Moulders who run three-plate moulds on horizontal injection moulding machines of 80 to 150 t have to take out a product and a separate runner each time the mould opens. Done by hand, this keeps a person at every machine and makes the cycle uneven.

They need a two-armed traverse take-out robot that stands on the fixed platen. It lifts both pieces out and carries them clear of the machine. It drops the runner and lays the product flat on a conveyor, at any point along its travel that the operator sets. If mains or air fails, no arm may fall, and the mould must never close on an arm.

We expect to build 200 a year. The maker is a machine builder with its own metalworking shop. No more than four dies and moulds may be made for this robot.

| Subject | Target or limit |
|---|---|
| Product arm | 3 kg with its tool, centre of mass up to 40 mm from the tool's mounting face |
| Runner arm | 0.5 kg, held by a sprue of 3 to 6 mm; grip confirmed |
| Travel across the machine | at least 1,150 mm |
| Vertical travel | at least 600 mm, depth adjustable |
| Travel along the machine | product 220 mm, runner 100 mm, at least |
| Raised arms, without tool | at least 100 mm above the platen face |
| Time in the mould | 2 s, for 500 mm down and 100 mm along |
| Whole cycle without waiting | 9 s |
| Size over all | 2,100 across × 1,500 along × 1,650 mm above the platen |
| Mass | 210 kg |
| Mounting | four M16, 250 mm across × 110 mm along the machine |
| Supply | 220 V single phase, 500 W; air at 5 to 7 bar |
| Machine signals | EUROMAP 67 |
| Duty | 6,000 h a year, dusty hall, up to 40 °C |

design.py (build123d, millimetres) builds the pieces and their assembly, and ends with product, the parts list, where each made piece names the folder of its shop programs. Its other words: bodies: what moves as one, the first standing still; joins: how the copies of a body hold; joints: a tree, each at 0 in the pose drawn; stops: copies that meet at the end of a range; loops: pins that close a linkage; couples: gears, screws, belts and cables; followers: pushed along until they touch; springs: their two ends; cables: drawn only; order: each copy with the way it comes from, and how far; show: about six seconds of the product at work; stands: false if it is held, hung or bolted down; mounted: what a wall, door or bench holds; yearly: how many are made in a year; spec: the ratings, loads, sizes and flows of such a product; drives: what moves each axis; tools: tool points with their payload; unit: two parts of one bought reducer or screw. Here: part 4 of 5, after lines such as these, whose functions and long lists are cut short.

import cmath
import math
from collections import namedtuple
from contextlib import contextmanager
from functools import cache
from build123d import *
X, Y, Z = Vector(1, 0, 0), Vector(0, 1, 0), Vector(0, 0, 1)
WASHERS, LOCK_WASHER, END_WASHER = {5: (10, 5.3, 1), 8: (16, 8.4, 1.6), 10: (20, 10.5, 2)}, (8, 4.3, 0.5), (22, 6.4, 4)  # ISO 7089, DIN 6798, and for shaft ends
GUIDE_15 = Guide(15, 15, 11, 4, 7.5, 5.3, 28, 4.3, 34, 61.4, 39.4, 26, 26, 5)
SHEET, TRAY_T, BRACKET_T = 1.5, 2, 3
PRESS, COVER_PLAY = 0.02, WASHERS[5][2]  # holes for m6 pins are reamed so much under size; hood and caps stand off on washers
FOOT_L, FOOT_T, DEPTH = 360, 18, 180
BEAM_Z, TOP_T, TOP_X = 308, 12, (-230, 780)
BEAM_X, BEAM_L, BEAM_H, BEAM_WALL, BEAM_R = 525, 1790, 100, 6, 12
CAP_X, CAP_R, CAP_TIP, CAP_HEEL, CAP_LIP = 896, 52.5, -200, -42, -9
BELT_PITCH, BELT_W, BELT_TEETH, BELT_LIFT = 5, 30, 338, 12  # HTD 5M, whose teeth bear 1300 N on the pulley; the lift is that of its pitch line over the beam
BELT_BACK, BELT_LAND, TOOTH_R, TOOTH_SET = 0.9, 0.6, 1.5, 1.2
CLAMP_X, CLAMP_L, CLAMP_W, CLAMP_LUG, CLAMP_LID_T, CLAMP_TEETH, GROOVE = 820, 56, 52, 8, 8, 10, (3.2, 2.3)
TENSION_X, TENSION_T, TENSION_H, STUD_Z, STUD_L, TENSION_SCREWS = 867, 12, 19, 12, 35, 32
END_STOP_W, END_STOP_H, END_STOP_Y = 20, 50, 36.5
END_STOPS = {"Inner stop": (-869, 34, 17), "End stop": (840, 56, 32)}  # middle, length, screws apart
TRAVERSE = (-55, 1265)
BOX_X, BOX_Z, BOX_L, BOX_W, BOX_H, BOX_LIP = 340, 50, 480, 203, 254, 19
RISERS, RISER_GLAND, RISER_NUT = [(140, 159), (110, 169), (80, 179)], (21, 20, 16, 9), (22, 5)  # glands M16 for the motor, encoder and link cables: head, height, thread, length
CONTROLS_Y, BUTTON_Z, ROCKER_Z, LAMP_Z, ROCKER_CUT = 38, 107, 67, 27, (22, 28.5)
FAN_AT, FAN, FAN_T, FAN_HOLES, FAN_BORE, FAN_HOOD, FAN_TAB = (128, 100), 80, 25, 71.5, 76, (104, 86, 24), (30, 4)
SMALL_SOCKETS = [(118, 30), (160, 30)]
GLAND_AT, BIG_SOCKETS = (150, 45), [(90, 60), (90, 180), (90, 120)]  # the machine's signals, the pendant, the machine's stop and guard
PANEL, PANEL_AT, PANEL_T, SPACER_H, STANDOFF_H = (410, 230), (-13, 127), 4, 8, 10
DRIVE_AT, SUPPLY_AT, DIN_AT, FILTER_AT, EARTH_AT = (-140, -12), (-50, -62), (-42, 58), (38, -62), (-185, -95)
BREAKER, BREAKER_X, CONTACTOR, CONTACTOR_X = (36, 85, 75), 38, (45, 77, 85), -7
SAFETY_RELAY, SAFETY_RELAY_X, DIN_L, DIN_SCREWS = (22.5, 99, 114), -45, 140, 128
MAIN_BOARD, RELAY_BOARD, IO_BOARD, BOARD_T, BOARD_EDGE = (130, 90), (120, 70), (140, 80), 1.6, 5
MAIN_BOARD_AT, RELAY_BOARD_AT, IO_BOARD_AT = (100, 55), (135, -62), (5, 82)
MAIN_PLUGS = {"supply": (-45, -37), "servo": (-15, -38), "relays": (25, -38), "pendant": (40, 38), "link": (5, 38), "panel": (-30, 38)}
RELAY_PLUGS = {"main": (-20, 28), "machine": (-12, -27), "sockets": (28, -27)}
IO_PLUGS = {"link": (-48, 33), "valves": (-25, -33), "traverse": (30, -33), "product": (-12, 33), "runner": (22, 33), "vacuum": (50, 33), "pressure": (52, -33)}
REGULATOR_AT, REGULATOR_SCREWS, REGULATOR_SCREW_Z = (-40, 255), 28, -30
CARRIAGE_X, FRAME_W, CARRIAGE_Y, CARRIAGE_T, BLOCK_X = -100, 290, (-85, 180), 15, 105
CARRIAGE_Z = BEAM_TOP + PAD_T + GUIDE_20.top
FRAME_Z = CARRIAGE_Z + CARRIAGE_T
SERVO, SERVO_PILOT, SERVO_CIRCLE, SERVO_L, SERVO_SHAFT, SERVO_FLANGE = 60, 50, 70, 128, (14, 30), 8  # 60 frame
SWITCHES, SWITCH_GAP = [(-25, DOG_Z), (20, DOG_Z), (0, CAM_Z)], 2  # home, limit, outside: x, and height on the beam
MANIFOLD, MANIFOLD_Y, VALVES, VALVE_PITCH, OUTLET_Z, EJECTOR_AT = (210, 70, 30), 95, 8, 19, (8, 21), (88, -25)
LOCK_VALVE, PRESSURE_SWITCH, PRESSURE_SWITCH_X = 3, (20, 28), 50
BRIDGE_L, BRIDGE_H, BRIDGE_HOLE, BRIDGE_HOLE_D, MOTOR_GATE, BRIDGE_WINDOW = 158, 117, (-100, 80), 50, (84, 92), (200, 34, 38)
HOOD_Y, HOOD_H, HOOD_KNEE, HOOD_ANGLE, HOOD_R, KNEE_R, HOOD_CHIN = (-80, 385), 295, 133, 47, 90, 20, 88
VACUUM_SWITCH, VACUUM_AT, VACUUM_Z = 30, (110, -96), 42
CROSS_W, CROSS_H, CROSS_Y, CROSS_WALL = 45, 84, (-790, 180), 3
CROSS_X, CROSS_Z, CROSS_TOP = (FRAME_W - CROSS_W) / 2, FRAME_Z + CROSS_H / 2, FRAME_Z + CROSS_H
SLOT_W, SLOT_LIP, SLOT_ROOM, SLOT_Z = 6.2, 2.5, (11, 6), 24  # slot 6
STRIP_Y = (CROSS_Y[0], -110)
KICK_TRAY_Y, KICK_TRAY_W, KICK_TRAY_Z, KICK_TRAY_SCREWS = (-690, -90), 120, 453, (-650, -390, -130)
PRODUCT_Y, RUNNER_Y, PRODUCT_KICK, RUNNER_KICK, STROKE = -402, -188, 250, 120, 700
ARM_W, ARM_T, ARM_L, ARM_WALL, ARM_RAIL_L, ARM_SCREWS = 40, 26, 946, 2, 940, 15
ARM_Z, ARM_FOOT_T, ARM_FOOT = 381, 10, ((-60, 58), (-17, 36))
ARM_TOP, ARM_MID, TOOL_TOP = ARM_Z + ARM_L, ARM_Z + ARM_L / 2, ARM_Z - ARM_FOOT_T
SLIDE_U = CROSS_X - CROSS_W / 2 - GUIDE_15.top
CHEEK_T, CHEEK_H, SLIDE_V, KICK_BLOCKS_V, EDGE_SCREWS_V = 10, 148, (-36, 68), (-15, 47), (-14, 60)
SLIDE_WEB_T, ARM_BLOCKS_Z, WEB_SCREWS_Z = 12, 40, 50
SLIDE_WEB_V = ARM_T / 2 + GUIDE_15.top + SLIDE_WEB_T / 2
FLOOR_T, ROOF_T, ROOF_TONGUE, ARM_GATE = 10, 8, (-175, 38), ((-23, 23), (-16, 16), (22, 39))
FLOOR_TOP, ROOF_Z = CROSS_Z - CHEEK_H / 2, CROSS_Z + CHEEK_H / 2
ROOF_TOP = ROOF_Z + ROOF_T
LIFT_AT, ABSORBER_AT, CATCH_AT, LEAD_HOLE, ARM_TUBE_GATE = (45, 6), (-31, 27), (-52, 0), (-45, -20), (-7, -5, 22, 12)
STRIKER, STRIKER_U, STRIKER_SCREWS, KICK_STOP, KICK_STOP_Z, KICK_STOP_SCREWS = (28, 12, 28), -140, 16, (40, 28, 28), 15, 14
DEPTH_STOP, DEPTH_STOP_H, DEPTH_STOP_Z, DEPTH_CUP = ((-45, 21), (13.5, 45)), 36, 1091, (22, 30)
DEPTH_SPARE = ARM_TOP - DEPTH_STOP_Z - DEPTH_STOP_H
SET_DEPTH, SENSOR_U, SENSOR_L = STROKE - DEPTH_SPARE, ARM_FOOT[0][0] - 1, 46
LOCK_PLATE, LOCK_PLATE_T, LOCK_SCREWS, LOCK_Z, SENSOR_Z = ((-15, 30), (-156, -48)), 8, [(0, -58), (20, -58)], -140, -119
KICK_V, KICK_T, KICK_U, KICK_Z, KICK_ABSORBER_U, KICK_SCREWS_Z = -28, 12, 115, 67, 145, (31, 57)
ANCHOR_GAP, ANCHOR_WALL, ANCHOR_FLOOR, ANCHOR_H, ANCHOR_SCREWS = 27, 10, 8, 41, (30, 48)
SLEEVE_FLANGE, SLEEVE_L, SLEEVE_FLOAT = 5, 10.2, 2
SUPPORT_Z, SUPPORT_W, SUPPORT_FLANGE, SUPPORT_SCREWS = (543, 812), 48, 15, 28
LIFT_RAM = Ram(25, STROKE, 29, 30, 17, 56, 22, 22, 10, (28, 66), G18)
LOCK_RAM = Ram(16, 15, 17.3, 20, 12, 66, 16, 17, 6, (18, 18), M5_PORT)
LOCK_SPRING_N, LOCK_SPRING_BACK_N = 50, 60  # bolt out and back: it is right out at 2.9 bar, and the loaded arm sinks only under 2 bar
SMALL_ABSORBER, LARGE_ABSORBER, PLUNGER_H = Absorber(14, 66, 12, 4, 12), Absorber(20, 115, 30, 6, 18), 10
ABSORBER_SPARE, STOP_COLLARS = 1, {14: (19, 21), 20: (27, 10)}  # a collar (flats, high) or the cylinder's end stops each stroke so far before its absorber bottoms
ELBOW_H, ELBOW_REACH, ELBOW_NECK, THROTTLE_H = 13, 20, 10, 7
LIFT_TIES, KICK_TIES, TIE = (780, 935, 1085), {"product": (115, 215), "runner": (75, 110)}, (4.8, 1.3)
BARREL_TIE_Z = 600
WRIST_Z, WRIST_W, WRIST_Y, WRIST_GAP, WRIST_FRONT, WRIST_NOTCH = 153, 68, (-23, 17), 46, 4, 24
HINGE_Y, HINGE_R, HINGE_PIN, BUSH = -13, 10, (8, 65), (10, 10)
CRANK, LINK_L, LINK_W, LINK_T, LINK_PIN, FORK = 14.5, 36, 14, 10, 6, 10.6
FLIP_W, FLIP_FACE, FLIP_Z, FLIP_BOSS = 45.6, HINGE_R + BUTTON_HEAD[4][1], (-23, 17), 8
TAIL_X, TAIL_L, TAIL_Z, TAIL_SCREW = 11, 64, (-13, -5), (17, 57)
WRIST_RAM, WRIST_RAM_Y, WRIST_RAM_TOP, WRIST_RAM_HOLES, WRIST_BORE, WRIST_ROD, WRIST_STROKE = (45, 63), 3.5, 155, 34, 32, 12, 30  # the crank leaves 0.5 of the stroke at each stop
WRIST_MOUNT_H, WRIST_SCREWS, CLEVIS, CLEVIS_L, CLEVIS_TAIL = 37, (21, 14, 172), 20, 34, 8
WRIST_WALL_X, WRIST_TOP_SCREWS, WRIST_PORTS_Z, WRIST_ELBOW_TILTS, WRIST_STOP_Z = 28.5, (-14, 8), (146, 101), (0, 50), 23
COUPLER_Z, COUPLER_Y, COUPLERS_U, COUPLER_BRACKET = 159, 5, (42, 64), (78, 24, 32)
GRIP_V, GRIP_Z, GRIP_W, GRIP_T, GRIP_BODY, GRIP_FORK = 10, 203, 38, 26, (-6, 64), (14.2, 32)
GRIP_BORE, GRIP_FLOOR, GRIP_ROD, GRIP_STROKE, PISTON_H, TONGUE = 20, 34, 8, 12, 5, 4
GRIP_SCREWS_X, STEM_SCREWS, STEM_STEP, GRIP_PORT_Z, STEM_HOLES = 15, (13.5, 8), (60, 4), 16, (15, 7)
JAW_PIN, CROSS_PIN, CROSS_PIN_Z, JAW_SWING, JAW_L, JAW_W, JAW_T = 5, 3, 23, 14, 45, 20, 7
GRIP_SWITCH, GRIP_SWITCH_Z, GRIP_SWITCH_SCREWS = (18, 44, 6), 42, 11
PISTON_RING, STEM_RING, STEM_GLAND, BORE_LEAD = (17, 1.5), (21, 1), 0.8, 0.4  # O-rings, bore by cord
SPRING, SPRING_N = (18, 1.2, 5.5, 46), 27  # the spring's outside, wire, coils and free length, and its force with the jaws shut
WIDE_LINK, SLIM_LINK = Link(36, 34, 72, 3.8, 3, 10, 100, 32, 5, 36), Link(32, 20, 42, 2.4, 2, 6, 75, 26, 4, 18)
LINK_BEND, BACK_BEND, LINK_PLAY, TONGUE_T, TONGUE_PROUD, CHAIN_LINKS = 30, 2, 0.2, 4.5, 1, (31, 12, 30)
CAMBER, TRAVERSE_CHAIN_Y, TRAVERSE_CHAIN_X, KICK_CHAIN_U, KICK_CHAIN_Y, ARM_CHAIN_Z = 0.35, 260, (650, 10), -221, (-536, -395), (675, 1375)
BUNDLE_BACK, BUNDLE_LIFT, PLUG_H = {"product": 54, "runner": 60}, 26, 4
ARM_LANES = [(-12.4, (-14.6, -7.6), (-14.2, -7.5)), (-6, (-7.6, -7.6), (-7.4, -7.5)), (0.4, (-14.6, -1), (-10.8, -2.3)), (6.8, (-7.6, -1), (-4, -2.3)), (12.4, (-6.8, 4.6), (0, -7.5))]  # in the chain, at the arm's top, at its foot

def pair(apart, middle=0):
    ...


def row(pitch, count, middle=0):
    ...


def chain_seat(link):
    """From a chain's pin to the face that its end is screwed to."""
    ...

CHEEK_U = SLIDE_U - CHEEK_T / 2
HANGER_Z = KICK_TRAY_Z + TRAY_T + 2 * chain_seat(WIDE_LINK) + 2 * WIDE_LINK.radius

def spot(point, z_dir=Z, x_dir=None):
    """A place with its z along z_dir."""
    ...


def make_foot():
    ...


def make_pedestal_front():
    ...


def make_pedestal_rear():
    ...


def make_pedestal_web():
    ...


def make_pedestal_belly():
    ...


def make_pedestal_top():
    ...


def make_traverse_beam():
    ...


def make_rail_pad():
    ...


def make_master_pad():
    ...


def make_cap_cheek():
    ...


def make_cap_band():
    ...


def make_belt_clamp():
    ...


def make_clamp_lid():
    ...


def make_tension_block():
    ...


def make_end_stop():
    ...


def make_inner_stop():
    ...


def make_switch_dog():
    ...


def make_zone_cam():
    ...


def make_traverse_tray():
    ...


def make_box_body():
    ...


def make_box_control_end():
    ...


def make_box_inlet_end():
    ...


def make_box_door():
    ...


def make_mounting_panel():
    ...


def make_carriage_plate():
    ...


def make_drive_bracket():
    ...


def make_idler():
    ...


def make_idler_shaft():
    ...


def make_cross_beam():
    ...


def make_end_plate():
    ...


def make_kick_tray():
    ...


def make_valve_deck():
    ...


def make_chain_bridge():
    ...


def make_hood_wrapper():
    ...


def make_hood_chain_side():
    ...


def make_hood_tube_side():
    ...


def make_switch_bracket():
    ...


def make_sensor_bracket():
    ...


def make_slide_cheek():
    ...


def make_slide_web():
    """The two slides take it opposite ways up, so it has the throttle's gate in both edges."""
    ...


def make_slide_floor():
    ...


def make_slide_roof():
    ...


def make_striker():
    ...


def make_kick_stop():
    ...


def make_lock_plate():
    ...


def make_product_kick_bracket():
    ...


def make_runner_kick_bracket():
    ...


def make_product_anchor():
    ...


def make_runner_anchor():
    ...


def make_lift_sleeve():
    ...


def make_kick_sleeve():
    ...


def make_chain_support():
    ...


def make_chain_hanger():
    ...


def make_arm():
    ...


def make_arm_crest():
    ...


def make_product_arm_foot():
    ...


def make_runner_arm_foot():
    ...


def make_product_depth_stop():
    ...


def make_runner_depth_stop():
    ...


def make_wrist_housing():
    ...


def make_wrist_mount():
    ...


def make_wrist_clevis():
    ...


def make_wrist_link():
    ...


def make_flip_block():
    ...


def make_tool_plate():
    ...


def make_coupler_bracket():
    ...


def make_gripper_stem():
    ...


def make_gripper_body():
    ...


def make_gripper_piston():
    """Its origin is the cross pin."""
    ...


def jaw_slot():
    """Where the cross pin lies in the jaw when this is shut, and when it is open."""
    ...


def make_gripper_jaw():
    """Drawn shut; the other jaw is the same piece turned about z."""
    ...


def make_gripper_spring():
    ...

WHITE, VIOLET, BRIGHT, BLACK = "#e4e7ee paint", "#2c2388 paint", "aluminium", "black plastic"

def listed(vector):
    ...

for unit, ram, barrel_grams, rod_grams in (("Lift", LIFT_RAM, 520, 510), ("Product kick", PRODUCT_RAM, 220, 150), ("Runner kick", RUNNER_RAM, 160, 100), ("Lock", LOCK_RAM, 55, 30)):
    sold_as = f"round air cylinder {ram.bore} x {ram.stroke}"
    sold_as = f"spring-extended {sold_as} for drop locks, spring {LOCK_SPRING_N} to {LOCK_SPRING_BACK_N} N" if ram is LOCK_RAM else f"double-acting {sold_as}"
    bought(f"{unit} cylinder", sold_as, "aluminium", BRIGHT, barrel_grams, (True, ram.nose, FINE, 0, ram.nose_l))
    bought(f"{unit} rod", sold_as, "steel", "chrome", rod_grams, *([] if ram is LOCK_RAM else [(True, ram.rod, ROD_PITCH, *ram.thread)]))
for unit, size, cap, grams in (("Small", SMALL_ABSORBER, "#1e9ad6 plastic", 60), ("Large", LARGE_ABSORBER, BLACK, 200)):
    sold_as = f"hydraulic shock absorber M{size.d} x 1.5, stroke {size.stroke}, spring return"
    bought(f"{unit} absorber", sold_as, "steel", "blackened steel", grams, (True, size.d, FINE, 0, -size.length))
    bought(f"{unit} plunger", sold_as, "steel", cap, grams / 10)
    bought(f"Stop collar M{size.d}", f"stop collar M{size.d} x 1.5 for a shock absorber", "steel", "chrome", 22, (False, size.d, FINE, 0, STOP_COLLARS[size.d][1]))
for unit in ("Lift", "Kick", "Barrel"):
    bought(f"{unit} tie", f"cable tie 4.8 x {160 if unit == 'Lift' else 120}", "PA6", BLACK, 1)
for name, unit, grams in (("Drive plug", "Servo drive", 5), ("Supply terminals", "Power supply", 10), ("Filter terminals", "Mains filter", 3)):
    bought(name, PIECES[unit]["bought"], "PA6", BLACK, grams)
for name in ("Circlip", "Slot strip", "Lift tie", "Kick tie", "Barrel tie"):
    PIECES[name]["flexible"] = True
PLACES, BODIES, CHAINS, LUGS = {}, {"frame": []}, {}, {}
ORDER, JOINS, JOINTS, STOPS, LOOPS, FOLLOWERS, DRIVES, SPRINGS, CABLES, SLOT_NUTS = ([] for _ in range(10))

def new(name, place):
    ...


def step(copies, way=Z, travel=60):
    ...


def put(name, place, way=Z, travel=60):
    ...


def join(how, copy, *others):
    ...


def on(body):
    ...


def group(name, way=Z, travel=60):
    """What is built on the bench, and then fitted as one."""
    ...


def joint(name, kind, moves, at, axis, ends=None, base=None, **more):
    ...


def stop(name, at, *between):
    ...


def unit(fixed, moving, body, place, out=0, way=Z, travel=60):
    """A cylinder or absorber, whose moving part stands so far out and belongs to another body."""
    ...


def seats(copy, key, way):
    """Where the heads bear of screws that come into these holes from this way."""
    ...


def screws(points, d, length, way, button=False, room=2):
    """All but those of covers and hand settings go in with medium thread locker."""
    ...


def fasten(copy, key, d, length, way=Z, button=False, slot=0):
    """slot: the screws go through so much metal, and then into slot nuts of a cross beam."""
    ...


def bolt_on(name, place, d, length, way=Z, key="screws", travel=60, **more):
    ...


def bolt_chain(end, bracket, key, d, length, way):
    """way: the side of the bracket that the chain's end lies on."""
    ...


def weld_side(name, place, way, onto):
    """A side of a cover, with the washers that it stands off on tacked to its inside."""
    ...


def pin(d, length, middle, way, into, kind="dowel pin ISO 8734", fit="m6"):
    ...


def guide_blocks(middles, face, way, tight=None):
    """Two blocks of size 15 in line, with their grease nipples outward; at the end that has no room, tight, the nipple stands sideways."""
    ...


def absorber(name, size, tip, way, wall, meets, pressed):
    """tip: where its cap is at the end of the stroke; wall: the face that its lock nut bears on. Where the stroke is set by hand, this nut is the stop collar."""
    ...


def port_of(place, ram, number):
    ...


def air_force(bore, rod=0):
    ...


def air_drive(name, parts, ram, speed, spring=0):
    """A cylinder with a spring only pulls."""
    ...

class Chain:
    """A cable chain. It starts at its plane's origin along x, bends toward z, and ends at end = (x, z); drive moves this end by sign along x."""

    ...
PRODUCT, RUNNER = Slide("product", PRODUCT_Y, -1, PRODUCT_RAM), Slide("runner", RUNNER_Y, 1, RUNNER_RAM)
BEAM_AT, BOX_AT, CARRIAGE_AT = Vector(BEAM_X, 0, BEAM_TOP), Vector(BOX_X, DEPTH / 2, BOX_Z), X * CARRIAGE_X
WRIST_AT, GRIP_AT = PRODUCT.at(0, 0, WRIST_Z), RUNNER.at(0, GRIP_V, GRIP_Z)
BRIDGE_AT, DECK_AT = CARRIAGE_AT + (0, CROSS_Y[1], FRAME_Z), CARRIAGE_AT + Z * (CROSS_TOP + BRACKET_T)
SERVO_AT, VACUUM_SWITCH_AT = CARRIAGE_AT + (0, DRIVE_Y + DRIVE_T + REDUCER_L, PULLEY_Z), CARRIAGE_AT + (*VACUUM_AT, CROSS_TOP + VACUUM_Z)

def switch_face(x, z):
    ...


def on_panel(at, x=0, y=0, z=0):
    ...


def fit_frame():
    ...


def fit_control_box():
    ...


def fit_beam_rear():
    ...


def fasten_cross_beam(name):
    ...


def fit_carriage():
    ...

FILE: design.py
def fit_beam_ends():
    put("Belt", BEAM_AT + Z * BELT_LIFT, "threaded")
    for way, turn, name, end, buffer in zip((-X, X), (180, 0), END_STOPS, TRAVERSE, ("Buffer-3", "Buffer-1")):
        clamp_at, block_at = BEAM_AT + way * CLAMP_X, BEAM_AT + way * TENSION_X
        put("Belt clamp", Location(clamp_at, turn), way, 120)
        bolt_on("Clamp lid", clamp_at + Z * (BELT_LIFT + BELT_BACK), 6, 20)
        put("Tension stud", spot(clamp_at + way * (CLAMP_L / 2 + STUD_L) + Z * STUD_Z, way), way, 15)
        fasten(put("Tension block", block_at, way), "screws", 6, 25)
        put("Lock nut M6", spot(block_at + way * TENSION_T / 2 + Z * STUD_Z, way), way, 30)
        stop("traverse", end, buffer, [bolt_on(name, BEAM_AT + (END_STOPS[name][0], y, 0), 8, 40) for y in pair(2 * END_STOP_Y)][0])
        middle, across = BEAM_AT + way * CAP_X - Z * BEAM_H / 2, way.cross(Z)
        with group(f"{'outer' if way == X else 'inner'} cap", way, 260):
            band = put("Cap band", spot(middle, across, way))
            cheeks = [weld_side("Cap cheek", spot(middle + side * ((DEPTH + SHEET) / 2 + COVER_PLAY), across, way), side, band) for side in (-Y, Y)]
        for cheek, side in cheeks:
            fasten(cheek, "screws", 5, 8, side, button=True)


def fit_wrist():
    hinge, top = WRIST_AT + Y * HINGE_Y, WRIST_AT + (0, WRIST_RAM_Y, WRIST_RAM_TOP)
    crank = hinge + (0, CRANK, -CRANK)
    eye = Vector(top.X, top.Y, crank.Z + math.sqrt(LINK_L**2 - (top.Y - crank.Y) ** 2))
    joint("wrist", "hinge", "flip", hinge, X, (0, 90))
    joint("wrist rod", "slide", "wrist rod", eye, Z, (0, 2 * CRANK))
    joint("wrist link", "hinge", "wrist link", eye, X, base="wrist rod")
    LOOPS.append({"between": ["wrist link", "flip"], "at": listed(crank), "axis": listed(X)})
    housing = put("Wrist housing", WRIST_AT)
    for way in (X, -X):
        join("press", put("Hinge bush", spot(hinge + way * WRIST_GAP / 2, way), way, 15), housing)
    stop("wrist", 0, "Tool plate-1", screws(seats(housing, "stops", -Y), 4, 8, -Y, True)[0])
    with group("wrist drive", Y, 70):
        put("Wrist mount", top)
        cylinder, rod = unit("Wrist cylinder", "Wrist rod", "wrist rod", Pos(top), eye.Z + CLEVIS_L - top.Z, -Z)
        fasten(cylinder, "screws", 5, 70, -Z)
        with on("wrist rod"):
            clevis = put("Wrist clevis", eye, -Z, 20)
            with on("wrist link"):
                put("Wrist link", spot(eye, X, crank - eye), -Z, 20)
            pin(LINK_PIN, CLEVIS, eye, X, clevis)
        with on("flip"):
            flip = put("Flip block", hinge, -Y, 30)
            pin(LINK_PIN, int(FLIP_W), crank, X, flip)
    fasten(housing, "mount", 5, 12, -Y)
    with on("flip"):
        pin(*HINGE_PIN, hinge, X, flip, "ground pivot pin", "f7")
        bolt_on("Tool plate", spot(hinge - Y * FLIP_FACE, -Y), 5, 12, -Y, "block")
        with group("flat stop", -Z, 30):
            stop("wrist", 90, *screws([hinge + (*TAIL_SCREW, HINGE_Y - WRIST_Y[0] - WRIST_FRONT - 25)], 5, 25, -Z), housing)
            put("Nut M5", spot(*seats(flip, "stop", -Z), -Z), Z, 25)
    step([new("Long elbow", spot(p, X, Y.rotate(Axis.X, tilt))) for p, tilt in zip(seats(cylinder, "ports", X), WRIST_ELBOW_TILTS)], X, 20)
    fasten(housing, "clips", 5, 10, X)
    bracket = bolt_on("Coupler bracket", WRIST_AT + (WRIST_W / 2, COUPLER_Y, COUPLER_Z), 4, 10, X, "wrist")
    for seat in seats(bracket, "couplers", Z):
        put("Coupler", seat)
        put("Thin nut M12", spot(seat - Z * BRACKET_T, -Z), -Z, 45)
    torque = [round(air_force(WRIST_BORE, d) * CRANK / 1000, 1) for d in (WRIST_ROD, 0)]
    DRIVES.append({"joint": "wrist", "by": [cylinder, rod], "rated": torque[0], "peak": torque[1], "speed": 180})


def fit_gripper():
    cross, top = GRIP_AT + Z * CROSS_PIN_Z, GRIP_AT + Z * GRIP_BODY[1]
    joint("grip", "slide", "grip piston", cross, -Z, (0, GRIP_STROKE))
    body = put("Gripper body", GRIP_AT)
    spring = put("Gripper spring", GRIP_AT + Z * GRIP_FLOOR)
    SPRINGS.append({"copy": spring, "from": [RUNNER.arm, listed(GRIP_AT + Z * GRIP_FLOOR)], "to": ["grip piston", listed(top - Z * PISTON_H)]})
    with on("grip piston"), group("gripper piston"):
        piston = put("Gripper piston", cross)
        put("Piston seal", top - Z * PISTON_H / 2, Z, 10)
    put("Stem seal", top - Z * STEM_GLAND / 2, Z, 10)
    stem = put("Gripper stem", top)
    fasten(body, "stem", 4, 40, -Z)
    slot = (jaw_slot()[1] - jaw_slot()[0]).rotate(Axis.Z, JAW_SWING).normalized()
    for name, side, turn in (("outer jaw", 1, 0), ("inner jaw", -1, 180)):
        joint(name, "hinge", name, GRIP_AT, Y * side, (0, JAW_SWING))
        LOOPS.append({"between": [name, "grip piston"], "type": "slot", "at": listed(cross), "axis": listed(Y), "along": listed((side * slot.X, 0, slot.Y))})
        with on(name):
            put("Gripper jaw", Location(GRIP_AT, turn) * Rot(0, -JAW_SWING, 0), X * 0.6 * side - Z * 0.8, 50)
    put("Jaw spacer", spot(GRIP_AT - Y * TONGUE / 2, Y), X, 30)
    pin(JAW_PIN, GRIP_T, GRIP_AT, Y, body)
    with on("grip piston"):
        pin(CROSS_PIN, int(GRIP_FORK[0]), cross, Y, piston)
    put("Elbow 4", spot(*seats(stem, "port", -X), -X, Z), -X, 10)
    bolt_on("Grip switch", spot(GRIP_AT + (GRIP_W / 2, 0, GRIP_SWITCH_Z), X), 3, 10, X)
    stop("grip", 0, piston, stem)
    stop("grip", GRIP_STROKE, "Gripper jaw-1", "Gripper jaw-2")
    push = air_force(GRIP_BORE) - SPRING_N
    DRIVES.append({"joint": "grip", "by": [body, piston], "rated": push, "peak": push, "speed": 80})


def rod_end(at, way, ram):
    """The washer and nut that shut a floating sleeve in."""
    put(f"Washer {ram.rod}", spot(at + way * SLEEVE_L, way), way, 14)
    put(f"Thin nut M{ram.rod}", spot(at + way * (SLEEVE_L + WASHERS[ram.rod][2]), way), way, 12)


def fit_slide(s):
    web = put("Slide web", spot(s.at(0, SLIDE_WEB_V, CROSS_Z), s.v))
    guide_blocks([s.at(0, ARM_T / 2, z) for z in pair(2 * ARM_BLOCKS_Z, CROSS_Z)], s.v, -s.v)
    fasten(web, "blocks", 4, 12, s.v)
    for name, way in (("outer", X), ("inner", -X)):
        with group(f"{s.name} {name} cheek", way):
            cheek = put("Slide cheek", spot(s.at(way.X * CHEEK_U, 0, CROSS_Z), X * s.side, s.v))
            guide_blocks([s.at(way.X * (SLIDE_U + GUIDE_15.top), v, CROSS_Z) for v in KICK_BLOCKS_V], -way, way, -s.v)
            fasten(cheek, "blocks", 4, 14, -way, button=True)
            if way == X:
                put(f"{s.title} kick bracket", spot(s.at(SLIDE_U, KICK_V, CROSS_Z), s.v), X)
                fasten(cheek, s.name, 5, 20, -X)
        fasten(cheek, "web", 6, 20, way)
    bolt_on("Slide floor", s.flat(FLOOR_TOP - FLOOR_T / 2), 5, 20, -Z, "cheeks")
    under = s.at(*LIFT_AT, FLOOR_TOP - FLOOR_T)
    air_drive(s.lift, unit("Lift cylinder", "Lift rod", s.arm, s.lift_place, travel=160), LIFT_RAM, 1200)
    put("Nose nut M22", spot(under, -Z), -Z, 70)
    with on(s.arm):
        put("Lift sleeve", spot(s.at(*LIFT_AT, ARM_Z), -Z), -Z, 30)
    roof = bolt_on("Slide roof", s.flat(ROOF_Z + ROOF_T / 2), 5, 20, Z, "cheeks", STROKE)
    step([new("Elbow 8", spot(port_of(s.lift_place, LIFT_RAM, number), s.v, -Z)) for number in (0, 1)], s.v)
    s.striker = put("Striker", s.at(STRIKER_U, 0, ROOF_Z), -Z, 10)
    fasten(roof, "striker", 5, 16)
    absorber(f"{s.name} top absorber", SMALL_ABSORBER, s.at(*ABSORBER_AT, ARM_Z), -Z, under, f"{s.title} arm foot-1", True)
    collar = absorber(f"{s.name} depth absorber", LARGE_ABSORBER, s.at(*ABSORBER_AT, DEPTH_STOP_Z + DEPTH_CUP[1] - SET_DEPTH), Z, Z * ROOF_TOP, f"{s.title} depth stop-1", False)
    stop(s.lift, -STROKE, f"{s.title} depth stop-1", collar)
    put("Support heel", s.at(ROOF_TONGUE[0], 0, SUPPORT_Z[0]), -Z, 10)
    fasten(roof, "heel", 5, 16)
    bolt_on("Chain support", s.at(ROOF_TONGUE[0], 0, SUPPORT_Z[0]), 4, 12, -X, "roof")
    air_drive(s.kick, unit(f"{s.title} kick cylinder", f"{s.title} kick rod", "carriage", s.kick_place, way=-Y, travel=70), s.ram, 400)
    put("Nose nut M22", spot(s.bracket, Y), Y)
    with on("carriage"):
        put("Kick sleeve", spot(s.anchor, Y), Y, 30)
    for number, toward in enumerate((-X, Y)):
        put("Elbow 6", spot(port_of(s.kick_place, s.ram, number), s.ports, toward), s.ports, 10)
    if s is PRODUCT:
        absorber("product back absorber", SMALL_ABSORBER, s.anchor + X * (KICK_ABSORBER_U - KICK_U), Y, s.bracket, "Product anchor-1", True)


def fit_arm(s):
    with on(s.arm):
        with group(s.arm, -Z, ARM_L):
            put("Arm", s.flat(ARM_MID))
            rail = bolt_on("Arm rail", spot(s.at(0, ARM_T / 2, ARM_MID), s.v, Z), 4, 16, s.v)
            foot = bolt_on(f"{s.title} arm foot", s.at(0, 0, TOOL_TOP), 5, 20, -Z, "arm")
            with group("wrist" if s is PRODUCT else "gripper", -Z):
                fit_wrist() if s is PRODUCT else fit_gripper()
            fasten(foot, "tool", 5, 20)
            screws(seats(foot, "catch", -Z), 8, 10, -Z)
        rod_end(s.at(*LIFT_AT, ARM_Z), -Z, LIFT_RAM)
        with on(f"{s.name} depth stop"):
            depth = put(f"{s.title} depth stop", s.at(0, 0, DEPTH_STOP_Z), Z, DEPTH_SPARE + DEPTH_STOP_H + 5)
            fasten(depth, "clamp", 6, 35, X)
        joint(f"{s.name} depth", "slide", f"{s.name} depth stop", s.at(0, ARM_T, DEPTH_STOP_Z), Z, (-SET_DEPTH, DEPTH_SPARE), holds_by=[depth, rail])
        bolt_on("Arm crest", s.at(0, 0, ARM_TOP), 5, 16, Z, "arm")
    bolt_on("Lock plate", spot(s.at(-SLIDE_U - LOCK_PLATE_T / 2, 0, CROSS_Z), X * s.side, s.v), 5, 16, -X, "cheek")
    air_drive(f"{s.name} lock", unit("Lock cylinder", "Lock rod", f"{s.name} bolt", s.lock_place, LOCK_RAM.stroke, -X), LOCK_RAM, 150, LOCK_SPRING_BACK_N)
    joint(f"{s.name} lock", "slide", f"{s.name} bolt", s.lock_place.position, -X, (0, LOCK_RAM.stroke))
    put("Elbow 4", spot(port_of(s.lock_place, LOCK_RAM, 0), -s.v, Z), -s.v, 10)
    put("Arm sensor", spot(s.at(SENSOR_U, 0, CROSS_Z + SENSOR_Z), X), -X)
    put("Thin nut M12", spot(s.at(-SLIDE_U - LOCK_PLATE_T, 0, CROSS_Z + SENSOR_Z), -X), -X)


def fit_kick(s):
    with group(f"{s.name} anchor", s.ports):
        anchor = put(f"{s.title} anchor", (CARRIAGE_X + CROSS_X, s.anchor.Y, CROSS_Z - s.side * CROSS_H / 2))
        if s is RUNNER:
            absorber("runner back absorber", SMALL_ABSORBER, s.bracket + X * (KICK_ABSORBER_U - KICK_U), -Y, s.anchor, "Runner kick bracket-1", True)
    fasten(anchor, "slot", 6, 16, s.ports, slot=ANCHOR_FLOOR)
    joint(s.kick, "slide", s.slide, s.at(0, 0, CROSS_Z), Y, (-s.ram.stroke, 0))
    with on(s.slide), group(s.slide, -Y, s.y - CROSS_Y[0] + 200):
        joint(s.lift, "slide", s.arm, s.at(0, ARM_T / 2, CROSS_Z), Z, (-STROKE, 0), after={f"{s.name} lock": LOCK_RAM.stroke, f"{s.name} depth": DEPTH_SPARE})
        fit_slide(s)
        fit_arm(s)
    rod_end(s.anchor, Y, s.ram)
    tip = s.at(STRIKER_U, 0, CROSS_TOP + KICK_STOP_Z) - Y * (s.ram.stroke + STRIKER[1] / 2)
    wall, setting = tip - Y * STOP_COLLARS[SMALL_ABSORBER.d][1], f"{s.name} kick stop"
    seat = Vector(CARRIAGE_X - CROSS_X, wall.Y - KICK_STOP[1] / 2, CROSS_TOP)
    joint(f"{s.name} reach", "slide", setting, seat, Y, (0, s.ram.stroke), holds_by=[f"Kick stop-{len(PLACES['Striker'])}", "Cross beam-2"])
    with on(setting):
        SLOT_NUTS.append(new("Double slot nut", spot(seat, Z, Y)))
        with group(setting):
            block_copy = put("Kick stop", seat)
            collar = absorber(f"{s.name} front absorber", SMALL_ABSORBER, tip, Y, wall, s.striker, False)
        fasten(block_copy, "slot", 5, 25)
    stop(s.kick, -s.ram.stroke, s.striker, collar)
    stop(f"{s.name} reach", s.ram.stroke, collar, s.striker)


def fit_chains():
    lying = TRAY_T + chain_seat(WIDE_LINK)
    start = Vector(TRAVERSE_CHAIN_X[0], TRAVERSE_CHAIN_Y, BEAM_Z + lying)
    rise = FRAME_Z + BRIDGE_H - BRACKET_T - chain_seat(WIDE_LINK) - start.Z
    traverse = Chain("traverse chain", "Wide", CHAIN_LINKS[0], Plane(start, X, Z), (TRAVERSE_CHAIN_X[1] - start.X, rise), "traverse", 1, "carriage", CAMBER).fit()
    bolt_chain(traverse.fixed_end, "Traverse tray-1", "chain", 5, 12, Z)
    for number, s in enumerate((RUNNER, PRODUCT), 1):
        with on(s.slide):
            start = s.at(ROOF_TONGUE[0] + chain_seat(SLIM_LINK), 0, ARM_CHAIN_Z[0])
            chain = Chain(f"{s.name} chain", "Slim", CHAIN_LINKS[2], Plane(start, Z, X), (ARM_CHAIN_Z[1] - start.Z, 2 * SLIM_LINK.radius), s.lift, 1, s.arm).fit()
            if s is PRODUCT:
                bolt_chain(chain.fixed_end, put("Chain hanger", s.at(ROOF_TONGUE[0] - TRAY_T, 0, HANGER_Z), -X), "support", 4, 14, X)
            else:
                bolt_chain(chain.fixed_end, f"Chain support-{number}", "chain", 4, 12, X)
            for z in LIFT_TIES:
                join("tie", put("Lift tie", spot(s.at(*LIFT_AT, z), Z, s.v), "tied"), f"Lift cylinder-{number}")
            if s is RUNNER:
                join("tie", put("Barrel tie", s.at(*LIFT_AT, BARREL_TIE_Z), "tied"), f"Lift cylinder-{number}")
            for along in KICK_TIES[s.name]:
                join("tie", put("Kick tie", s.kick_place * Pos(0, 0, -along), "tied"), f"{s.title} kick cylinder-1")
        with on(s.arm):
            bolt_chain(chain.moving_end, f"Arm crest-{number}", "chain", 4, 12, -X)
    with on("carriage"):
        bolt_chain(traverse.moving_end, "Chain bridge-1", "chain", 5, 14, -Z)
        start = CARRIAGE_AT + (KICK_CHAIN_U, KICK_CHAIN_Y[0], KICK_TRAY_Z + lying)
        kick = Chain("kick chain", "Wide", CHAIN_LINKS[1], Plane(start, -Y, Z), (start.Y - KICK_CHAIN_Y[1], 2 * WIDE_LINK.radius), PRODUCT.kick, -1, PRODUCT.slide).fit()
        bolt_chain(kick.fixed_end, "Kick tray-1", "chain", 5, 12, Z)
    with on(PRODUCT.slide):
        bolt_chain(kick.moving_end, "Chain hanger-1", "chain", 5, 14, -Z)


def fit_covers():
    nose = CARRIAGE_AT + (0, CROSS_Y[0], CROSS_Z)
    for z in pair(2 * SLOT_Z, CROSS_Z):
        join("snap", put("Slot strip", spot(CARRIAGE_AT + (FRAME_W / 2, sum(STRIP_Y) / 2, z), X), X, 10), "Cross beam-1")
    bolt_on("End plate", spot(nose, -Y), 6, 25, -Y, "beams")
    fasten(put("Nose cap", nose, -Y, 70), "screws", 5, 12, -Z)
    with group("hood", Z, HOOD_H):
        wrapper = put("Hood wrapper", CARRIAGE_AT + Z * FRAME_Z)
        sides = [weld_side(name, spot(CARRIAGE_AT + (x, 0, FRAME_Z) + way * COVER_PLAY, X), way, wrapper)
                 for name, x, way in (("Hood chain side", FRAME_W / 2, X), ("Hood tube side", -FRAME_W / 2 - SHEET, -X))]
    for side, way in sides:
        fasten(side, "screws", 5, 10, way, slot=SHEET + COVER_PLAY)


fit_frame()
fit_control_box()
fit_beam_rear()
joint("traverse", "slide", "carriage", CARRIAGE_AT + Z * CARRIAGE_Z, X, TRAVERSE)
with on("carriage"), group("carriage", -X, 450):
    fit_carriage()
    fit_kick(RUNNER)
    fit_kick(PRODUCT)
    fasten_cross_beam("inner")  # last, so that it has taken its place from the two slides
fit_beam_ends()
fit_chains()
with on("carriage"):
    fit_covers()


# ---------------------------------------------------------------- tubes and cables

RED, BLUE, NAVY, SHEATH, GREY = "#d8242c plastic", "#2a78c8 plastic", "#2626a8 plastic", "black rubber", "grey plastic"
LIVE, NEUTRAL, EARTH, MOTOR = "brown plastic", "blue plastic", "green plastic", "orange plastic"
LANE, BEND = 8, 3.3  # the pitch of lines in a bundle, and their bend radius in diameters

class Lead:
    """A tube or cable that is laid from corner to corner."""

    def __init__(self, d, finish, body, start):
        self.d, self.body, self.corners, self.through = d, body, [Vector(start)], []
        CABLES.append({"d": d, "finish": finish, "through": self.through})

    def to(self, *corners):
        self.corners += map(Vector, corners)
        return self

    def go(self, x=None, y=None, z=None):
        """To a corner that keeps the coordinates which aren't given."""
        return self.to([old if value is None else value for old, value in zip(self.corners[-1], (x, y, z))])

    def beside(self, *spine):
        """In a bundle: it keeps its place beside this middle line."""
        spine = [Vector(p) for p in spine]
        ways = [(b - a).normalized() for a, b in zip(spine, spine[1:])]
        for corner, way, onward in zip(spine[1:], ways, ways[1:] + ways[-1:]):
            self.to(self.corners[-1] + way * ((corner - self.corners[-1]).dot(way + onward) / way.dot(way + onward)))
        return self

    def mark(self, body, point, way):
        if not self.through or math.dist(point, self.through[-1][1]) > 1:
            self.through.append([body, listed(point), listed(way)])

    def end(self, *corners):
        """Rounds the corners that lie on the present body."""
        points = self.to(*corners).corners
        legs = [b - a for a, b in zip(points, points[1:])]
        wants = [0, *(BEND * self.d * math.tan(math.radians(a.get_angle(b)) / 2) for a, b in zip(legs, legs[1:])), 0]
        room = [1, *(min(1, leg.length / (a + b + 1e-6)) for leg, a, b in zip(legs, wants, wants[1:])), 1]
        cuts = [want * min(a, b) for want, a, b in zip(wants, room, room[1:])]
        for start, leg, a, b in zip(points, legs, cuts, cuts[1:]):
            for along in (a, leg.length - b):
                self.mark(self.body, start + leg.normalized() * along, leg.normalized())
        return self

    def over(self, body, start):
        """It goes on from this point of another body."""
        self.body, self.corners = body, [Vector(start)]
        return self

    def chain(self, name):
        chain = CHAINS[name]
        _, across, up = chain.plane.to_local_coords(self.corners[-1])
        self.end()
        for body, at, angle in zip(chain.bodies, chain.pins, chain.angles):
            middle = chain.place(at, angle) * Pos(chain.link.pitch / 2, across, up)
            self.mark(body, middle.position, middle.x_axis.direction)
        return self.over(chain.moving, (chain.last * Pos(0, across, up)).position)


def terminal(at, x=0, y=0, z=0):
    return on_panel(at, x, y, z).position


def main_plug(name, x=0):
    return terminal(MAIN_BOARD_AT, MAIN_PLUGS[name][0] + x, MAIN_PLUGS[name][1], STANDOFF_H + BOARD_T + PLUG_H)


def relay_plug(name):
    return terminal(RELAY_BOARD_AT, *RELAY_PLUGS[name], STANDOFF_H + BOARD_T + PLUG_H)


def io_plug(name, x=0):
    return BRIDGE_AT + (*IO_BOARD_AT, BRIDGE_H + STANDOFF_H + BOARD_T + PLUG_H) + IO_PLUGS[name] + X * x


def drive_plug(number, y=0):
    return terminal(DRIVE_AT, 0, row(36, 4)[number] + y, 147)


def wire(d, finish, start, finish_at, level):
    """Inside the box: up from the panel to this level, across, and down again or out to an end wall."""
    line = Lead(d, finish, "frame", start).go(y=BOX_AT.Y + level)
    if abs(finish_at.X - BOX_X) > PANEL[0] / 2 - 12:
        before = finish_at - X * math.copysign(4 * d + 6, finish_at.X - BOX_X)
        line.go(x=before.X, z=before.Z).end(before, finish_at)
    else:
        line.go(x=finish_at.X, z=finish_at.Z).end(finish_at)


def wire_control_box():
    def behind(side, deep, y, z):
        return BOX_AT + (side * (BOX_L / 2 - deep), y, z)

    lugs, split = LUGS["panel"], behind(-1, 40, *GLAND_AT)
    supply = [terminal(SUPPLY_AT, 41, y, 18) for y in row(9.5, 5)]
    Lead(9, SHEATH, "frame", behind(-1, -70, *GLAND_AT)).end(split)
    Lead(3, EARTH, "frame", split).to(split + (30, 0, 0)).go(x=split.X + 90, z=BOX_Z + 12).go(x=lugs[0].X).end(lugs[0] + Y * 30, lugs[0])
    for lug, level, earthed in zip(lugs[1:], (56, 176), (supply[2], drive_plug(0, -9))):
        Lead(3, EARTH, "frame", lug).go(y=lug.Y + 10).go(y=BOX_AT.Y + level, z=BOX_Z + 17).go(x=earthed.X).go(z=earthed.Z).end(earthed)
    (near, far), (door,) = LUGS["box"], LUGS["door"]
    Lead(3, EARTH, "frame", lugs[3]).go(y=BOX_AT.Y + 80).go(z=BOX_Z + 8).go(x=near.X + 70).go(y=near.Y - 40, z=near.Z).go(y=near.Y).end(near)
    Lead(3, EARTH, "frame", far).go(x=door.X + 70).go(z=door.Z).go(x=door.X).end(door)
    for k, (finish, s) in enumerate(((LIVE, -1), (NEUTRAL, 1))):
        inlet, clean = terminal(DIN_AT, BREAKER_X + 9 * s, 33, BREAKER[2] - 18), terminal(FILTER_AT, 10 * s, 15, 28)
        Lead(3, finish, "frame", split).to(split + (30, 4 * s, 0)).go(x=inlet.X, z=inlet.Z).end(inlet)
        wire(3, finish, terminal(DIN_AT, BREAKER_X + 9 * s, -33, BREAKER[2] - 18), behind(1, 26, CONTROLS_Y + 5.5 * s, ROCKER_Z + 6), 196)
        wire(3, finish, terminal(FILTER_AT, 10 * s, -15, 28), behind(1, 26, CONTROLS_Y + 5.5 * s, ROCKER_Z - 6), 188 + 4 * k)
        wire(3, finish, clean, supply[k], 64 + 4 * k)
        wire(3, finish, clean, terminal(DIN_AT, CONTACTOR_X + 8 * s, 30, CONTACTOR[2] - 18), 116 + 4 * k)
        wire(3, finish, terminal(DIN_AT, CONTACTOR_X + 8 * s, -30, CONTACTOR[2] - 18), drive_plug(0, 9 * k), 180 + 4 * k)
    for k, (finish, s) in enumerate(((RED, -1), (BLACK, 1))):
        wire(2, finish, supply[4 - k], main_plug("supply", 1.25 * s), 50 + 3 * k)
        wire(2, finish, main_plug("panel", 1.25 * s), behind(1, 45, CONTROLS_Y + 5 * s, LAMP_Z), 168 + 3 * k)
        wire(2, finish, main_plug("panel", 5 + 1.25 * s), behind(1, SHEET + FAN_T, FAN_AT[0] + 5 * s, FAN_AT[1]), 164 + 3 * k)
    coil = [terminal(DIN_AT, CONTACTOR_X + x, 30, CONTACTOR[2] - 18) for x in pair(36)]
    outputs, inputs = ([terminal(DIN_AT, SAFETY_RELAY_X + x, side * y, SAFETY_RELAY[2] - 18) for y in (30, 43) for x in row(7, 3)] for side in (1, -1))
    for k, (finish, pin_x) in enumerate(((RED, -6.25), (BLACK, 8.75), (RED, -8.75))):  # the safety relay's supply, and the valve rail from its instant contacts
        wire(2, finish, main_plug("panel", pin_x), outputs[3 + k], 146 + 3 * k)
    wire(2, RED, outputs[2], coil[0], 128)  # its delayed contacts feed the contactor and the drive's safe torque off
    wire(4, GREY, outputs[0], drive_plug(3, 9), 180)
    wire(2, BLACK, main_plug("panel", -3.75), coil[1], 108)
    wire(3, GREY, terminal(DIN_AT, CONTACTOR_X - 18, -30, CONTACTOR[2] - 18), inputs[2], 128)  # the mirror contact lies in the reset loop
    wire(5, GREY, inputs[3], behind(1, 45, CONTROLS_Y, BUTTON_Z + 4), 176)  # both channels run through the button, the pendant and the machine
    for at, start, level in zip(BIG_SOCKETS[1:], (inputs[0], inputs[5]), (160, 152)):
        wire(5, GREY, start, behind(-1, 20, *at) - Z * 6, level)
    contact, machine = behind(1, 45, CONTROLS_Y, BUTTON_Z - 6), behind(-1, 20, *BIG_SOCKETS[2]) - Y * 7
    Lead(4, GREY, "frame", contact).go(x=contact.X - 30).go(y=machine.Y).go(z=BOX_Z + 9).go(x=machine.X + 30).go(z=machine.Z).end(machine)
    for k, at in enumerate(SMALL_SOCKETS):
        wire(3, GREY, relay_plug("sockets") + X * pair(5)[k], behind(1, 15, *at), 192 + 4 * k)
    wire(6, GREY, main_plug("servo"), drive_plug(3), 192)
    wire(5, GREY, main_plug("relays"), relay_plug("main"), 60)
    wire(7, GREY, relay_plug("machine"), behind(-1, 20, *BIG_SOCKETS[0]), 140)
    wire(6, GREY, main_plug("pendant"), behind(-1, 20, *BIG_SOCKETS[1]), 135)


def feed_carriage():
    lying = CHAINS["traverse chain"].plane.origin
    hole, high = BRIDGE_AT + BRIDGE_HOLE, io_plug("link").Z + 40

    def ride(line):
        return line.go(z=lying.Z).go(x=lying.X - WIDE_LINK.tongue).chain("traverse chain")

    def rise(line, riser, aside):
        """Up through its gland, and in an arch down to the chain."""
        gland, arch = BOX_AT + (*riser, BOX_H), RISER_GLAND[1] + 28
        line.go(x=gland.X + aside, z=gland.Z - 66).to(gland - Z * 22, gland + Z * arch).go(x=lying.X - 120)
        return line.go(x=lying.X - 60, z=lying.Z).go(x=lying.X - WIDE_LINK.tongue).chain("traverse chain")

    for number, d, finish, socket, aside in ((1, 8, MOTOR, 42, 14), (2, 6, SHEATH, 12, 30)):
        plug = SERVO_AT + (10, SERVO_L - socket, SERVO / 2 + 7)
        line = rise(Lead(d, finish, "frame", drive_plug(number)).go(y=BOX_AT.Y + BOX_W - 14), RISERS[number - 1], aside)
        line.go(x=plug.X + 75).end(plug + X * 16, plug)
    link = rise(Lead(8, GREY, "frame", main_plug("link")).go(y=lying.Y + 9).go(x=BOX_X + RISERS[2][0] - 70, z=BOX_Z + BOX_H - 66), RISERS[2], -24)
    link.go(x=hole.X + 6).go(z=high).go(*tuple(io_plug("link"))[:2]).end(io_plug("link"))
    inlet = DECK_AT + (22 - MANIFOLD[0] / 2, MANIFOLD_Y + MANIFOLD[1] / 2, MANIFOLD[2] / 2)
    ports = Vector(REGULATOR_AT[0], DEPTH / 2 + 32, REGULATOR_AT[1] - 11)
    Lead(10, BLACK, "frame", ports - X * 180).end(ports - X * 123)
    air = ride(Lead(10, BLACK, "frame", ports + X * 28).go(x=ports.X + 85).go(y=lying.Y + 20))
    air.go(x=hole.X + 90).go(x=hole.X + 45, y=hole.Y - 4).go(x=hole.X - 6).go(z=high).go(x=inlet.X, y=CROSS_Y[1] - 8).go(z=inlet.Z).end(inlet)
    socket = DECK_AT + (0, MANIFOLD_Y + MANIFOLD[1] / 2 + 8, MANIFOLD[2] / 2)
    Lead(8, GREY, "carriage", io_plug("valves")).go(z=high - 10).go(x=socket.X, y=CROSS_Y[1] - 10).go(z=socket.Z).end(socket)
    for at, lane in zip(SWITCHES, row(4, 3)):
        tail = switch_face(*at) + Y * SENSOR_L
        lead = Lead(3, SHEATH, "carriage", io_plug("traverse", 2 * lane)).go(z=high + 30 + lane).go(x=hole.X - lane, y=hole.Y + 15).go(z=FRAME_Z + 40 + lane)
        lead.go(y=CROSS_Y[1] + 20 + lane).go(z=tail.Z).go(x=tail.X).end(tail)
    tail = DECK_AT + (PRESSURE_SWITCH_X, MANIFOLD_Y + MANIFOLD[1] / 2 + PRESSURE_SWITCH[1], MANIFOLD[2] / 2)
    Lead(3, SHEATH, "carriage", io_plug("pressure")).go(z=high - 20).go(x=tail.X, y=CROSS_Y[1] - 8).go(z=tail.Z).end(tail)
    ejector, chin = DECK_AT + (*EJECTOR_AT, 11), HOOD_Y[0] + 12
    Lead(6, BLACK, "carriage", outlet(VALVES - 1, 0)).go(y=ejector.Y + 73).end(ejector + Y * 38, ejector + Y * 24)
    Lead(4, RED, "carriage", ejector - Y * 24).go(y=chin).go(z=CROSS_TOP - 14).go(x=ejector.X - 22, y=VACUUM_AT[1]).go(z=VACUUM_SWITCH_AT.Z).end(VACUUM_SWITCH_AT - X * 12)
    lead = Lead(3, SHEATH, "carriage", io_plug("vacuum")).go(z=high).go(x=ejector.X + 18, y=0).go(x=ejector.X + 8, y=chin, z=CROSS_TOP + 30).go(z=CROSS_TOP - 10)
    lead.go(y=VACUUM_AT[1] + 8).go(z=VACUUM_SWITCH_AT.Z + 28).go(x=VACUUM_SWITCH_AT.X + 10).go(z=VACUUM_SWITCH_AT.Z + VACUUM_SWITCH / 2).end()


def outlet(valve, port):
    return DECK_AT + (row(VALVE_PITCH, VALVES)[valve], MANIFOLD_Y - MANIFOLD[1] / 2 + 5, OUTLET_Z[port])


def to_slide(s, d, finish, lane, layer, start=None, valve=None):
    """From the lane's valve or another, or from start, out through the hood's gate and over to the back of the slide."""
    lanes, middle = row(-LANE, VALVES + 1, -1), DECK_AT.Z + sum(OUTLET_Z) / 2
    y, z, gate = lanes[lane], DECK_AT.Z + OUTLET_Z[0] + layer * (OUTLET_Z[1] - OUTLET_Z[0]), CARRIAGE_X - CROSS_X + CROSS_W / 2
    if start is None:
        line = Lead(d, finish, "carriage", outlet(valve or lane, layer)).go(y=y)
    elif start.Y > CROSS_Y[1]:
        line = Lead(d, finish, "carriage", start).go(z=start.Z + 55).go(y=MANIFOLD_Y - 40).go(y=y, z=z + 35).go(z=z)
    else:
        line = Lead(d, finish, "carriage", start).go(x=start.X - 20).go(x=start.X - 50, z=z)
    back, level = s.y + BUNDLE_BACK[s.name], ROOF_TOP + BUNDLE_LIFT
    if s is PRODUCT:
        x, tray, top = CARRIAGE_X + KICK_CHAIN_U, CHAINS["kick chain"].plane.origin, CHAINS["kick chain"].last.position
        line.beside((gate, lanes[5] - LANE / 2, middle), (x, lanes[5] - LANE / 2, middle), (x, KICK_TRAY_Y[1], middle), (x, RUNNER_Y - 30, tray.Z), tray + Y * WIDE_LINK.tongue)
        return line.chain("kick chain").beside(top, (x, back, top.Z), (x, back, level), (CARRIAGE_X + STRIKER_U - 20, back, level))
    x, low = CARRIAGE_X + KICK_CHAIN_U - 35, CROSS_Z + 5
    line.beside((gate, lanes[1], middle), (x, lanes[1], middle), (x, KICK_TRAY_Y[1], middle), (x, RUNNER_Y, low), (x, RUNNER_Y - 90, low)).end()
    line.over(s.slide, (line.corners[-1].X, RUNNER_Y - 30, level + low - line.corners[-1].Z))
    return line.beside((x, RUNNER_Y - 30, level), (x, back, level), (CARRIAGE_X + STRIKER_U - 20, back, level))


def feed_slide(s, lift, kick, lock, sensor):
    """The lanes of its lines: the valves of lift and kick, and (lane, layer) of lock and sensor."""
    upper, lower = (port_of(s.lift_place, LIFT_RAM, n) + s.v * ELBOW_H for n in (1, 0))
    lying = s.at(LIFT_AT[0], LIFT_AT[1] + (LIFT_RAM.tube + 8) / 2 + 0.5, 0)
    for layer in (0, 1):
        line = to_slide(s, 8, BLACK, lift, layer).go(x=CARRIAGE_X + (SLIDE_U + 12 if s is PRODUCT else -10))
        if layer:
            line.to(s.at(SLIDE_U + 6, 30, LIFT_TIES[0] - 130) if s is PRODUCT else s.at(30, 58, LIFT_TIES[0] - 130))
            line.end(lying + Z * (LIFT_TIES[0] - 50), lying + Z * (LIFT_TIES[-1] + 12), upper - Z * 35, upper - Z * 10)
        else:
            outside = lower + s.v * 54  # down past the slide, and up into the elbow from under the floor
            line.to(s.at(SLIDE_U + 20, 10, ROOF_TOP + 30) if s is PRODUCT else s.at(10, 80, ROOF_TOP + 24)).go(outside.X, outside.Y)
            line.go(z=ARM_Z + 6).go(y=lower.Y).end(lower - Z * 10)

    def down(line, u, v, z):
        hole = s.at(LEAD_HOLE[0] + u, LEAD_HOLE[1] + v, 0)
        return line.go(x=hole.X - 25).go(hole.X - 16, s.y + 45, ROOF_TOP + 30).go(hole.X, hole.Y).go(z=z) if s is RUNNER else line.go(x=hole.X - 40).go(hole.X, hole.Y, ROOF_TOP + 30).go(z=z)

    near, far = (port_of(s.kick_place, s.ram, n) + s.ports * ELBOW_H for n in (0, 1))
    ties = [(s.kick_place * Pos((s.ram.tube + 6) / 2 + 0.5, 0, -along)).position for along in KICK_TIES[s.name]]
    for layer, u in enumerate(pair(6.6)):
        line = to_slide(s, 6, BLUE, kick, layer)
        if s is PRODUCT:
            line.go(x=CARRIAGE_X + SLIDE_U + 4 + 14 * layer)
        else:
            down(line, -u, 0, ARM_Z + 9).to(s.at(0, -26 - 7 * layer, ARM_Z + 9), s.at(30, -26 - 7 * layer, ARM_Z + 9))
        if layer:
            line.end(near + (-24, -22, 0) + s.ports * 8, ties[0] + Y * 16, ties[1] - Y * 8, far + Y * 28, far + Y * 10)
        else:
            line.end(near - X * 42, near - X * 10)
    elbow, tail = port_of(s.lock_place, LOCK_RAM, 0) - s.v * ELBOW_H, s.at(SENSOR_U - SENSOR_L, 0, CROSS_Z + SENSOR_Z)
    down(to_slide(s, 4, BLACK, *lock, valve=LOCK_VALVE), 0, -4.7, ARM_Z + 14).go(elbow.X, elbow.Y).end(elbow + Z * 10)
    down(to_slide(s, 4, SHEATH, *sensor, io_plug(s.name, -4)), 0, 4.7, ARM_Z + 20).end(s.at(-SLIDE_U, -22, ARM_Z + 20), tail + (-22, -22 * s.side, 21), tail - X * 22, tail)


def down_arm(s, line, number):
    """Up the arm's chain, down inside the arm and out under its foot; number counts the lines across the chain."""
    across, top, bottom = ARM_LANES[number]
    entry = s.at(ROOF_TONGUE[0] + chain_seat(SLIM_LINK), across, ARM_CHAIN_Z[0] - SLIM_LINK.tongue)
    line.go(x=entry.X + 48 + 6 * number).go(y=entry.Y, z=ROOF_TOP + 20).go(x=entry.X).to(entry).chain(f"{s.name} chain")
    return line.go(z=ARM_CHAIN_Z[1] - 14).to(s.at(*top, ARM_TOP + 1), s.at(*top, ARM_TOP - 40), s.at(*bottom, ARM_Z + 40), s.at(*bottom, TOOL_TOP - 21))


def feed_tools():
    behind = PRODUCT_Y + 52
    for layer, (z, tilt) in enumerate(zip(WRIST_PORTS_Z, WRIST_ELBOW_TILTS)):
        fitting, y = WRIST_AT + (WRIST_RAM[0] / 2 + ELBOW_H + ELBOW_NECK, WRIST_RAM_Y, z) + Y.rotate(Axis.X, tilt) * 10, behind - 7 * layer
        rise = (y - fitting.Y) * math.tan(math.radians(tilt))
        down_arm(PRODUCT, to_slide(PRODUCT, 6, RED, 6, layer), 3 - layer).go(y=y).go(x=fitting.X, z=fitting.Z + rise).end(fitting)
    for number, (u, layer, start) in enumerate(zip(COUPLERS_U, (1, 0), (None, DECK_AT + (EJECTOR_AT[0] - 8, EJECTOR_AT[1], 11)))):
        coupler = WRIST_AT + (WRIST_W / 2 + u, COUPLER_Y, COUPLER_Z + 8)
        down_arm(PRODUCT, to_slide(PRODUCT, 6, BLACK, 7, layer, start), number).go(y=behind + 7 + 7 * number).go(x=coupler.X).go(y=coupler.Y).end(coupler)
    reed = WRIST_AT + (-6, WRIST_RAM_Y + WRIST_RAM[0] / 2 + 3, WRIST_RAM_TOP - 14)
    down_arm(PRODUCT, to_slide(PRODUCT, 4, SHEATH, 8, 1, io_plug("product", 4)), 4).go(y=behind - 6).go(x=reed.X, z=reed.Z).end(reed)
    second = reed + (12, 0, 28 - WRIST_RAM[1])
    Lead(2, SHEATH, PRODUCT.arm, second).go(y=reed.Y + 8).end(reed + Y * 8)
    elbow = GRIP_AT + (-GRIP_W / 2 - ELBOW_H, 0, GRIP_BODY[1] + GRIP_PORT_Z)
    down_arm(RUNNER, to_slide(RUNNER, 4, NAVY, 2, 0), 0).end(elbow + (0, -8, 52), elbow + Z * 32, elbow + Z * 10)
    switch = GRIP_AT + (GRIP_W / 2 + GRIP_SWITCH[2] / 2, 0, GRIP_SWITCH_Z + 9)
    down_arm(RUNNER, to_slide(RUNNER, 4, SHEATH, 2, 2, io_plug("runner", 4)), 1).end(switch + (-8, -19, 68), switch + (3, -15, 45), switch + Z * 20, switch)


wire_control_box()
feed_carriage()
feed_slide(PRODUCT, 4, 5, (3, 0), (8, 0))
feed_slide(RUNNER, 0, 1, (2, 1), (1, 2))
feed_tools()


# ---------------------------------------------------------------- a take-out cycle


def take_out_cycle():
    """Both arms drop into the open mould, strip the product and the sprue, rise and run out; the sprue is dropped and the product is lowered flat."""
    unlocked = {f"{s.name} lock": LOCK_RAM.stroke for s in (PRODUCT, RUNNER)}
    moves = [(0.2, unlocked), (0.7, {PRODUCT.lift: -SET_DEPTH, RUNNER.lift: -SET_DEPTH}), (0.7, {PRODUCT.kick: -PRODUCT_KICK, RUNNER.kick: -RUNNER_KICK}), (0.2, {"grip": GRIP_STROKE}),
             (0.7, {PRODUCT.kick: 0, RUNNER.kick: 0}), (0.7, {PRODUCT.lift: 0, RUNNER.lift: 0}), (1.5, {"traverse": 1150}), (0.6, {"wrist": 90, "grip": 0}),
             (0.7, {PRODUCT.lift: -SET_DEPTH})]
    frames, now = [], {}
    for seconds, goal in moves:
        chains = [chain for chain in CHAINS.values() if chain.drive in goal]
        count = max([math.ceil(abs(goal[c.drive] - now.get(c.drive, 0)) / c.link.pitch) for c in chains], default=1)
        for k in range(1, count + 1):
            move = {name: round(now.get(name, 0) + (value - now.get(name, 0)) * k / count, 2) for name, value in goal.items()}
            for chain in chains:
                move |= chain.moves(move[chain.drive])
            frames.append({"move": move, "seconds": round(seconds / count, 3), "steady": count > 1})
        now |= goal
    return frames


def copies(name, piece):
    return [place * piece for place in PLACES[name]]


if __name__ == "__main__":
    assembly = Compound(children=[
        *copies("Foot", make_foot()),  # Foot
        *copies("Pedestal front", make_pedestal_front()),  # Pedestal front
        *copies("Pedestal rear", make_pedestal_rear()),  # Pedestal rear
        *copies("Pedestal web", make_pedestal_web()),  # Pedestal web
        *copies("Pedestal belly", make_pedestal_belly()),  # Pedestal belly
        *copies("Pedestal top", make_pedestal_top()),  # Pedestal top
        *copies("Traverse beam", make_traverse_beam()),  # Traverse beam
        *copies("Rail pad", make_rail_pad()),  # Rail pad
        *copies("Master pad", make_master_pad()),  # Master pad
        *copies("Traverse tray", make_traverse_tray()),  # Traverse tray
        *copies("Kick tray", make_kick_tray()),  # Kick tray
        *copies("Box body", make_box_body()),  # Box body
        *copies("Box control end", make_box_control_end()),  # Box control end
        *copies("Box inlet end", make_box_inlet_end()),  # Box inlet end
        *copies("Box door", make_box_door()),  # Box door
        *copies("Chain support", make_chain_support()),  # Chain support
        *copies("Switch bracket", make_switch_bracket()),  # Switch bracket
        *copies("Coupler bracket", make_coupler_bracket()),  # Coupler bracket
        *copies("Chain hanger", make_chain_hanger()),  # Chain hanger
        *copies("Arm crest", make_arm_crest()),  # Arm crest
        *copies("Chain bridge", make_chain_bridge()),  # Chain bridge
        *copies("Sensor bracket", make_sensor_bracket()),  # Sensor bracket
        *copies("Cap cheek", make_cap_cheek()),  # Cap cheek
        *copies("Cap band", make_cap_band()),  # Cap band
        *copies("Hood wrapper", make_hood_wrapper()),  # Hood wrapper
        *copies("Hood chain side", make_hood_chain_side()),  # Hood chain side
        *copies("Hood tube side", make_hood_tube_side()),  # Hood tube side
        *copies("Mounting panel", make_mounting_panel()),  # Mounting panel
        *copies("Valve deck", make_valve_deck()),  # Valve deck
        *copies("Cross beam", make_cross_beam()),  # Cross beam
        *copies("Arm", make_arm()),  # Arm
        *copies("Belt clamp", make_belt_clamp()),  # Belt clamp
        *copies("Clamp lid", make_clamp_lid()),  # Clamp lid
        *copies("Tension block", make_tension_block()),  # Tension block
        *copies("End stop", make_end_stop()),  # End stop
        *copies("Inner stop", make_inner_stop()),  # Inner stop
        *copies("Carriage plate", make_carriage_plate()),  # Carriage plate
        *copies("Drive bracket", make_drive_bracket()),  # Drive bracket
        *copies("Idler", make_idler()),  # Idler
        *copies("Slide cheek", make_slide_cheek()),  # Slide cheek
        *copies("Slide web", make_slide_web()),  # Slide web
        *copies("Slide floor", make_slide_floor()),  # Slide floor
        *copies("Slide roof", make_slide_roof()),  # Slide roof
        *copies("Striker", make_striker()),  # Striker
        *copies("Kick stop", make_kick_stop()),  # Kick stop
        *copies("Lock plate", make_lock_plate()),  # Lock plate
        *copies("Product kick bracket", make_product_kick_bracket()),  # Product kick bracket
        *copies("Product anchor", make_product_anchor()),  # Product anchor
        *copies("Product arm foot", make_product_arm_foot()),  # Product arm foot
        *copies("Product depth stop", make_product_depth_stop()),  # Product depth stop
        *copies("Runner kick bracket", make_runner_kick_bracket()),  # Runner kick bracket
        *copies("Runner anchor", make_runner_anchor()),  # Runner anchor
        *copies("Runner arm foot", make_runner_arm_foot()),  # Runner arm foot
        *copies("Runner depth stop", make_runner_depth_stop()),  # Runner depth stop
        *copies("Wrist housing", make_wrist_housing()),  # Wrist housing
        *copies("Wrist mount", make_wrist_mount()),  # Wrist mount
        *copies("Wrist clevis", make_wrist_clevis()),  # Wrist clevis
        *copies("Flip block", make_flip_block()),  # Flip block
        *copies("Tool plate", make_tool_plate()),  # Tool plate
        *copies("Gripper stem", make_gripper_stem()),  # Gripper stem
        *copies("Gripper body", make_gripper_body()),  # Gripper body
        *copies("End plate", make_end_plate()),  # End plate
        *copies("Switch dog", make_switch_dog()),  # Switch dog
        *copies("Zone cam", make_zone_cam()),  # Zone cam
        *copies("Wrist link", make_wrist_link()),  # Wrist link
        *copies("Gripper jaw", make_gripper_jaw()),  # Gripper jaw
        *copies("Idler shaft", make_idler_shaft()),  # Idler shaft
        *copies("Lift sleeve", make_lift_sleeve()),  # Lift sleeve
        *copies("Kick sleeve", make_kick_sleeve()),  # Kick sleeve
        *copies("Gripper piston", make_gripper_piston()),  # Gripper piston
        *copies("Gripper spring", make_gripper_spring()),  # Gripper spring
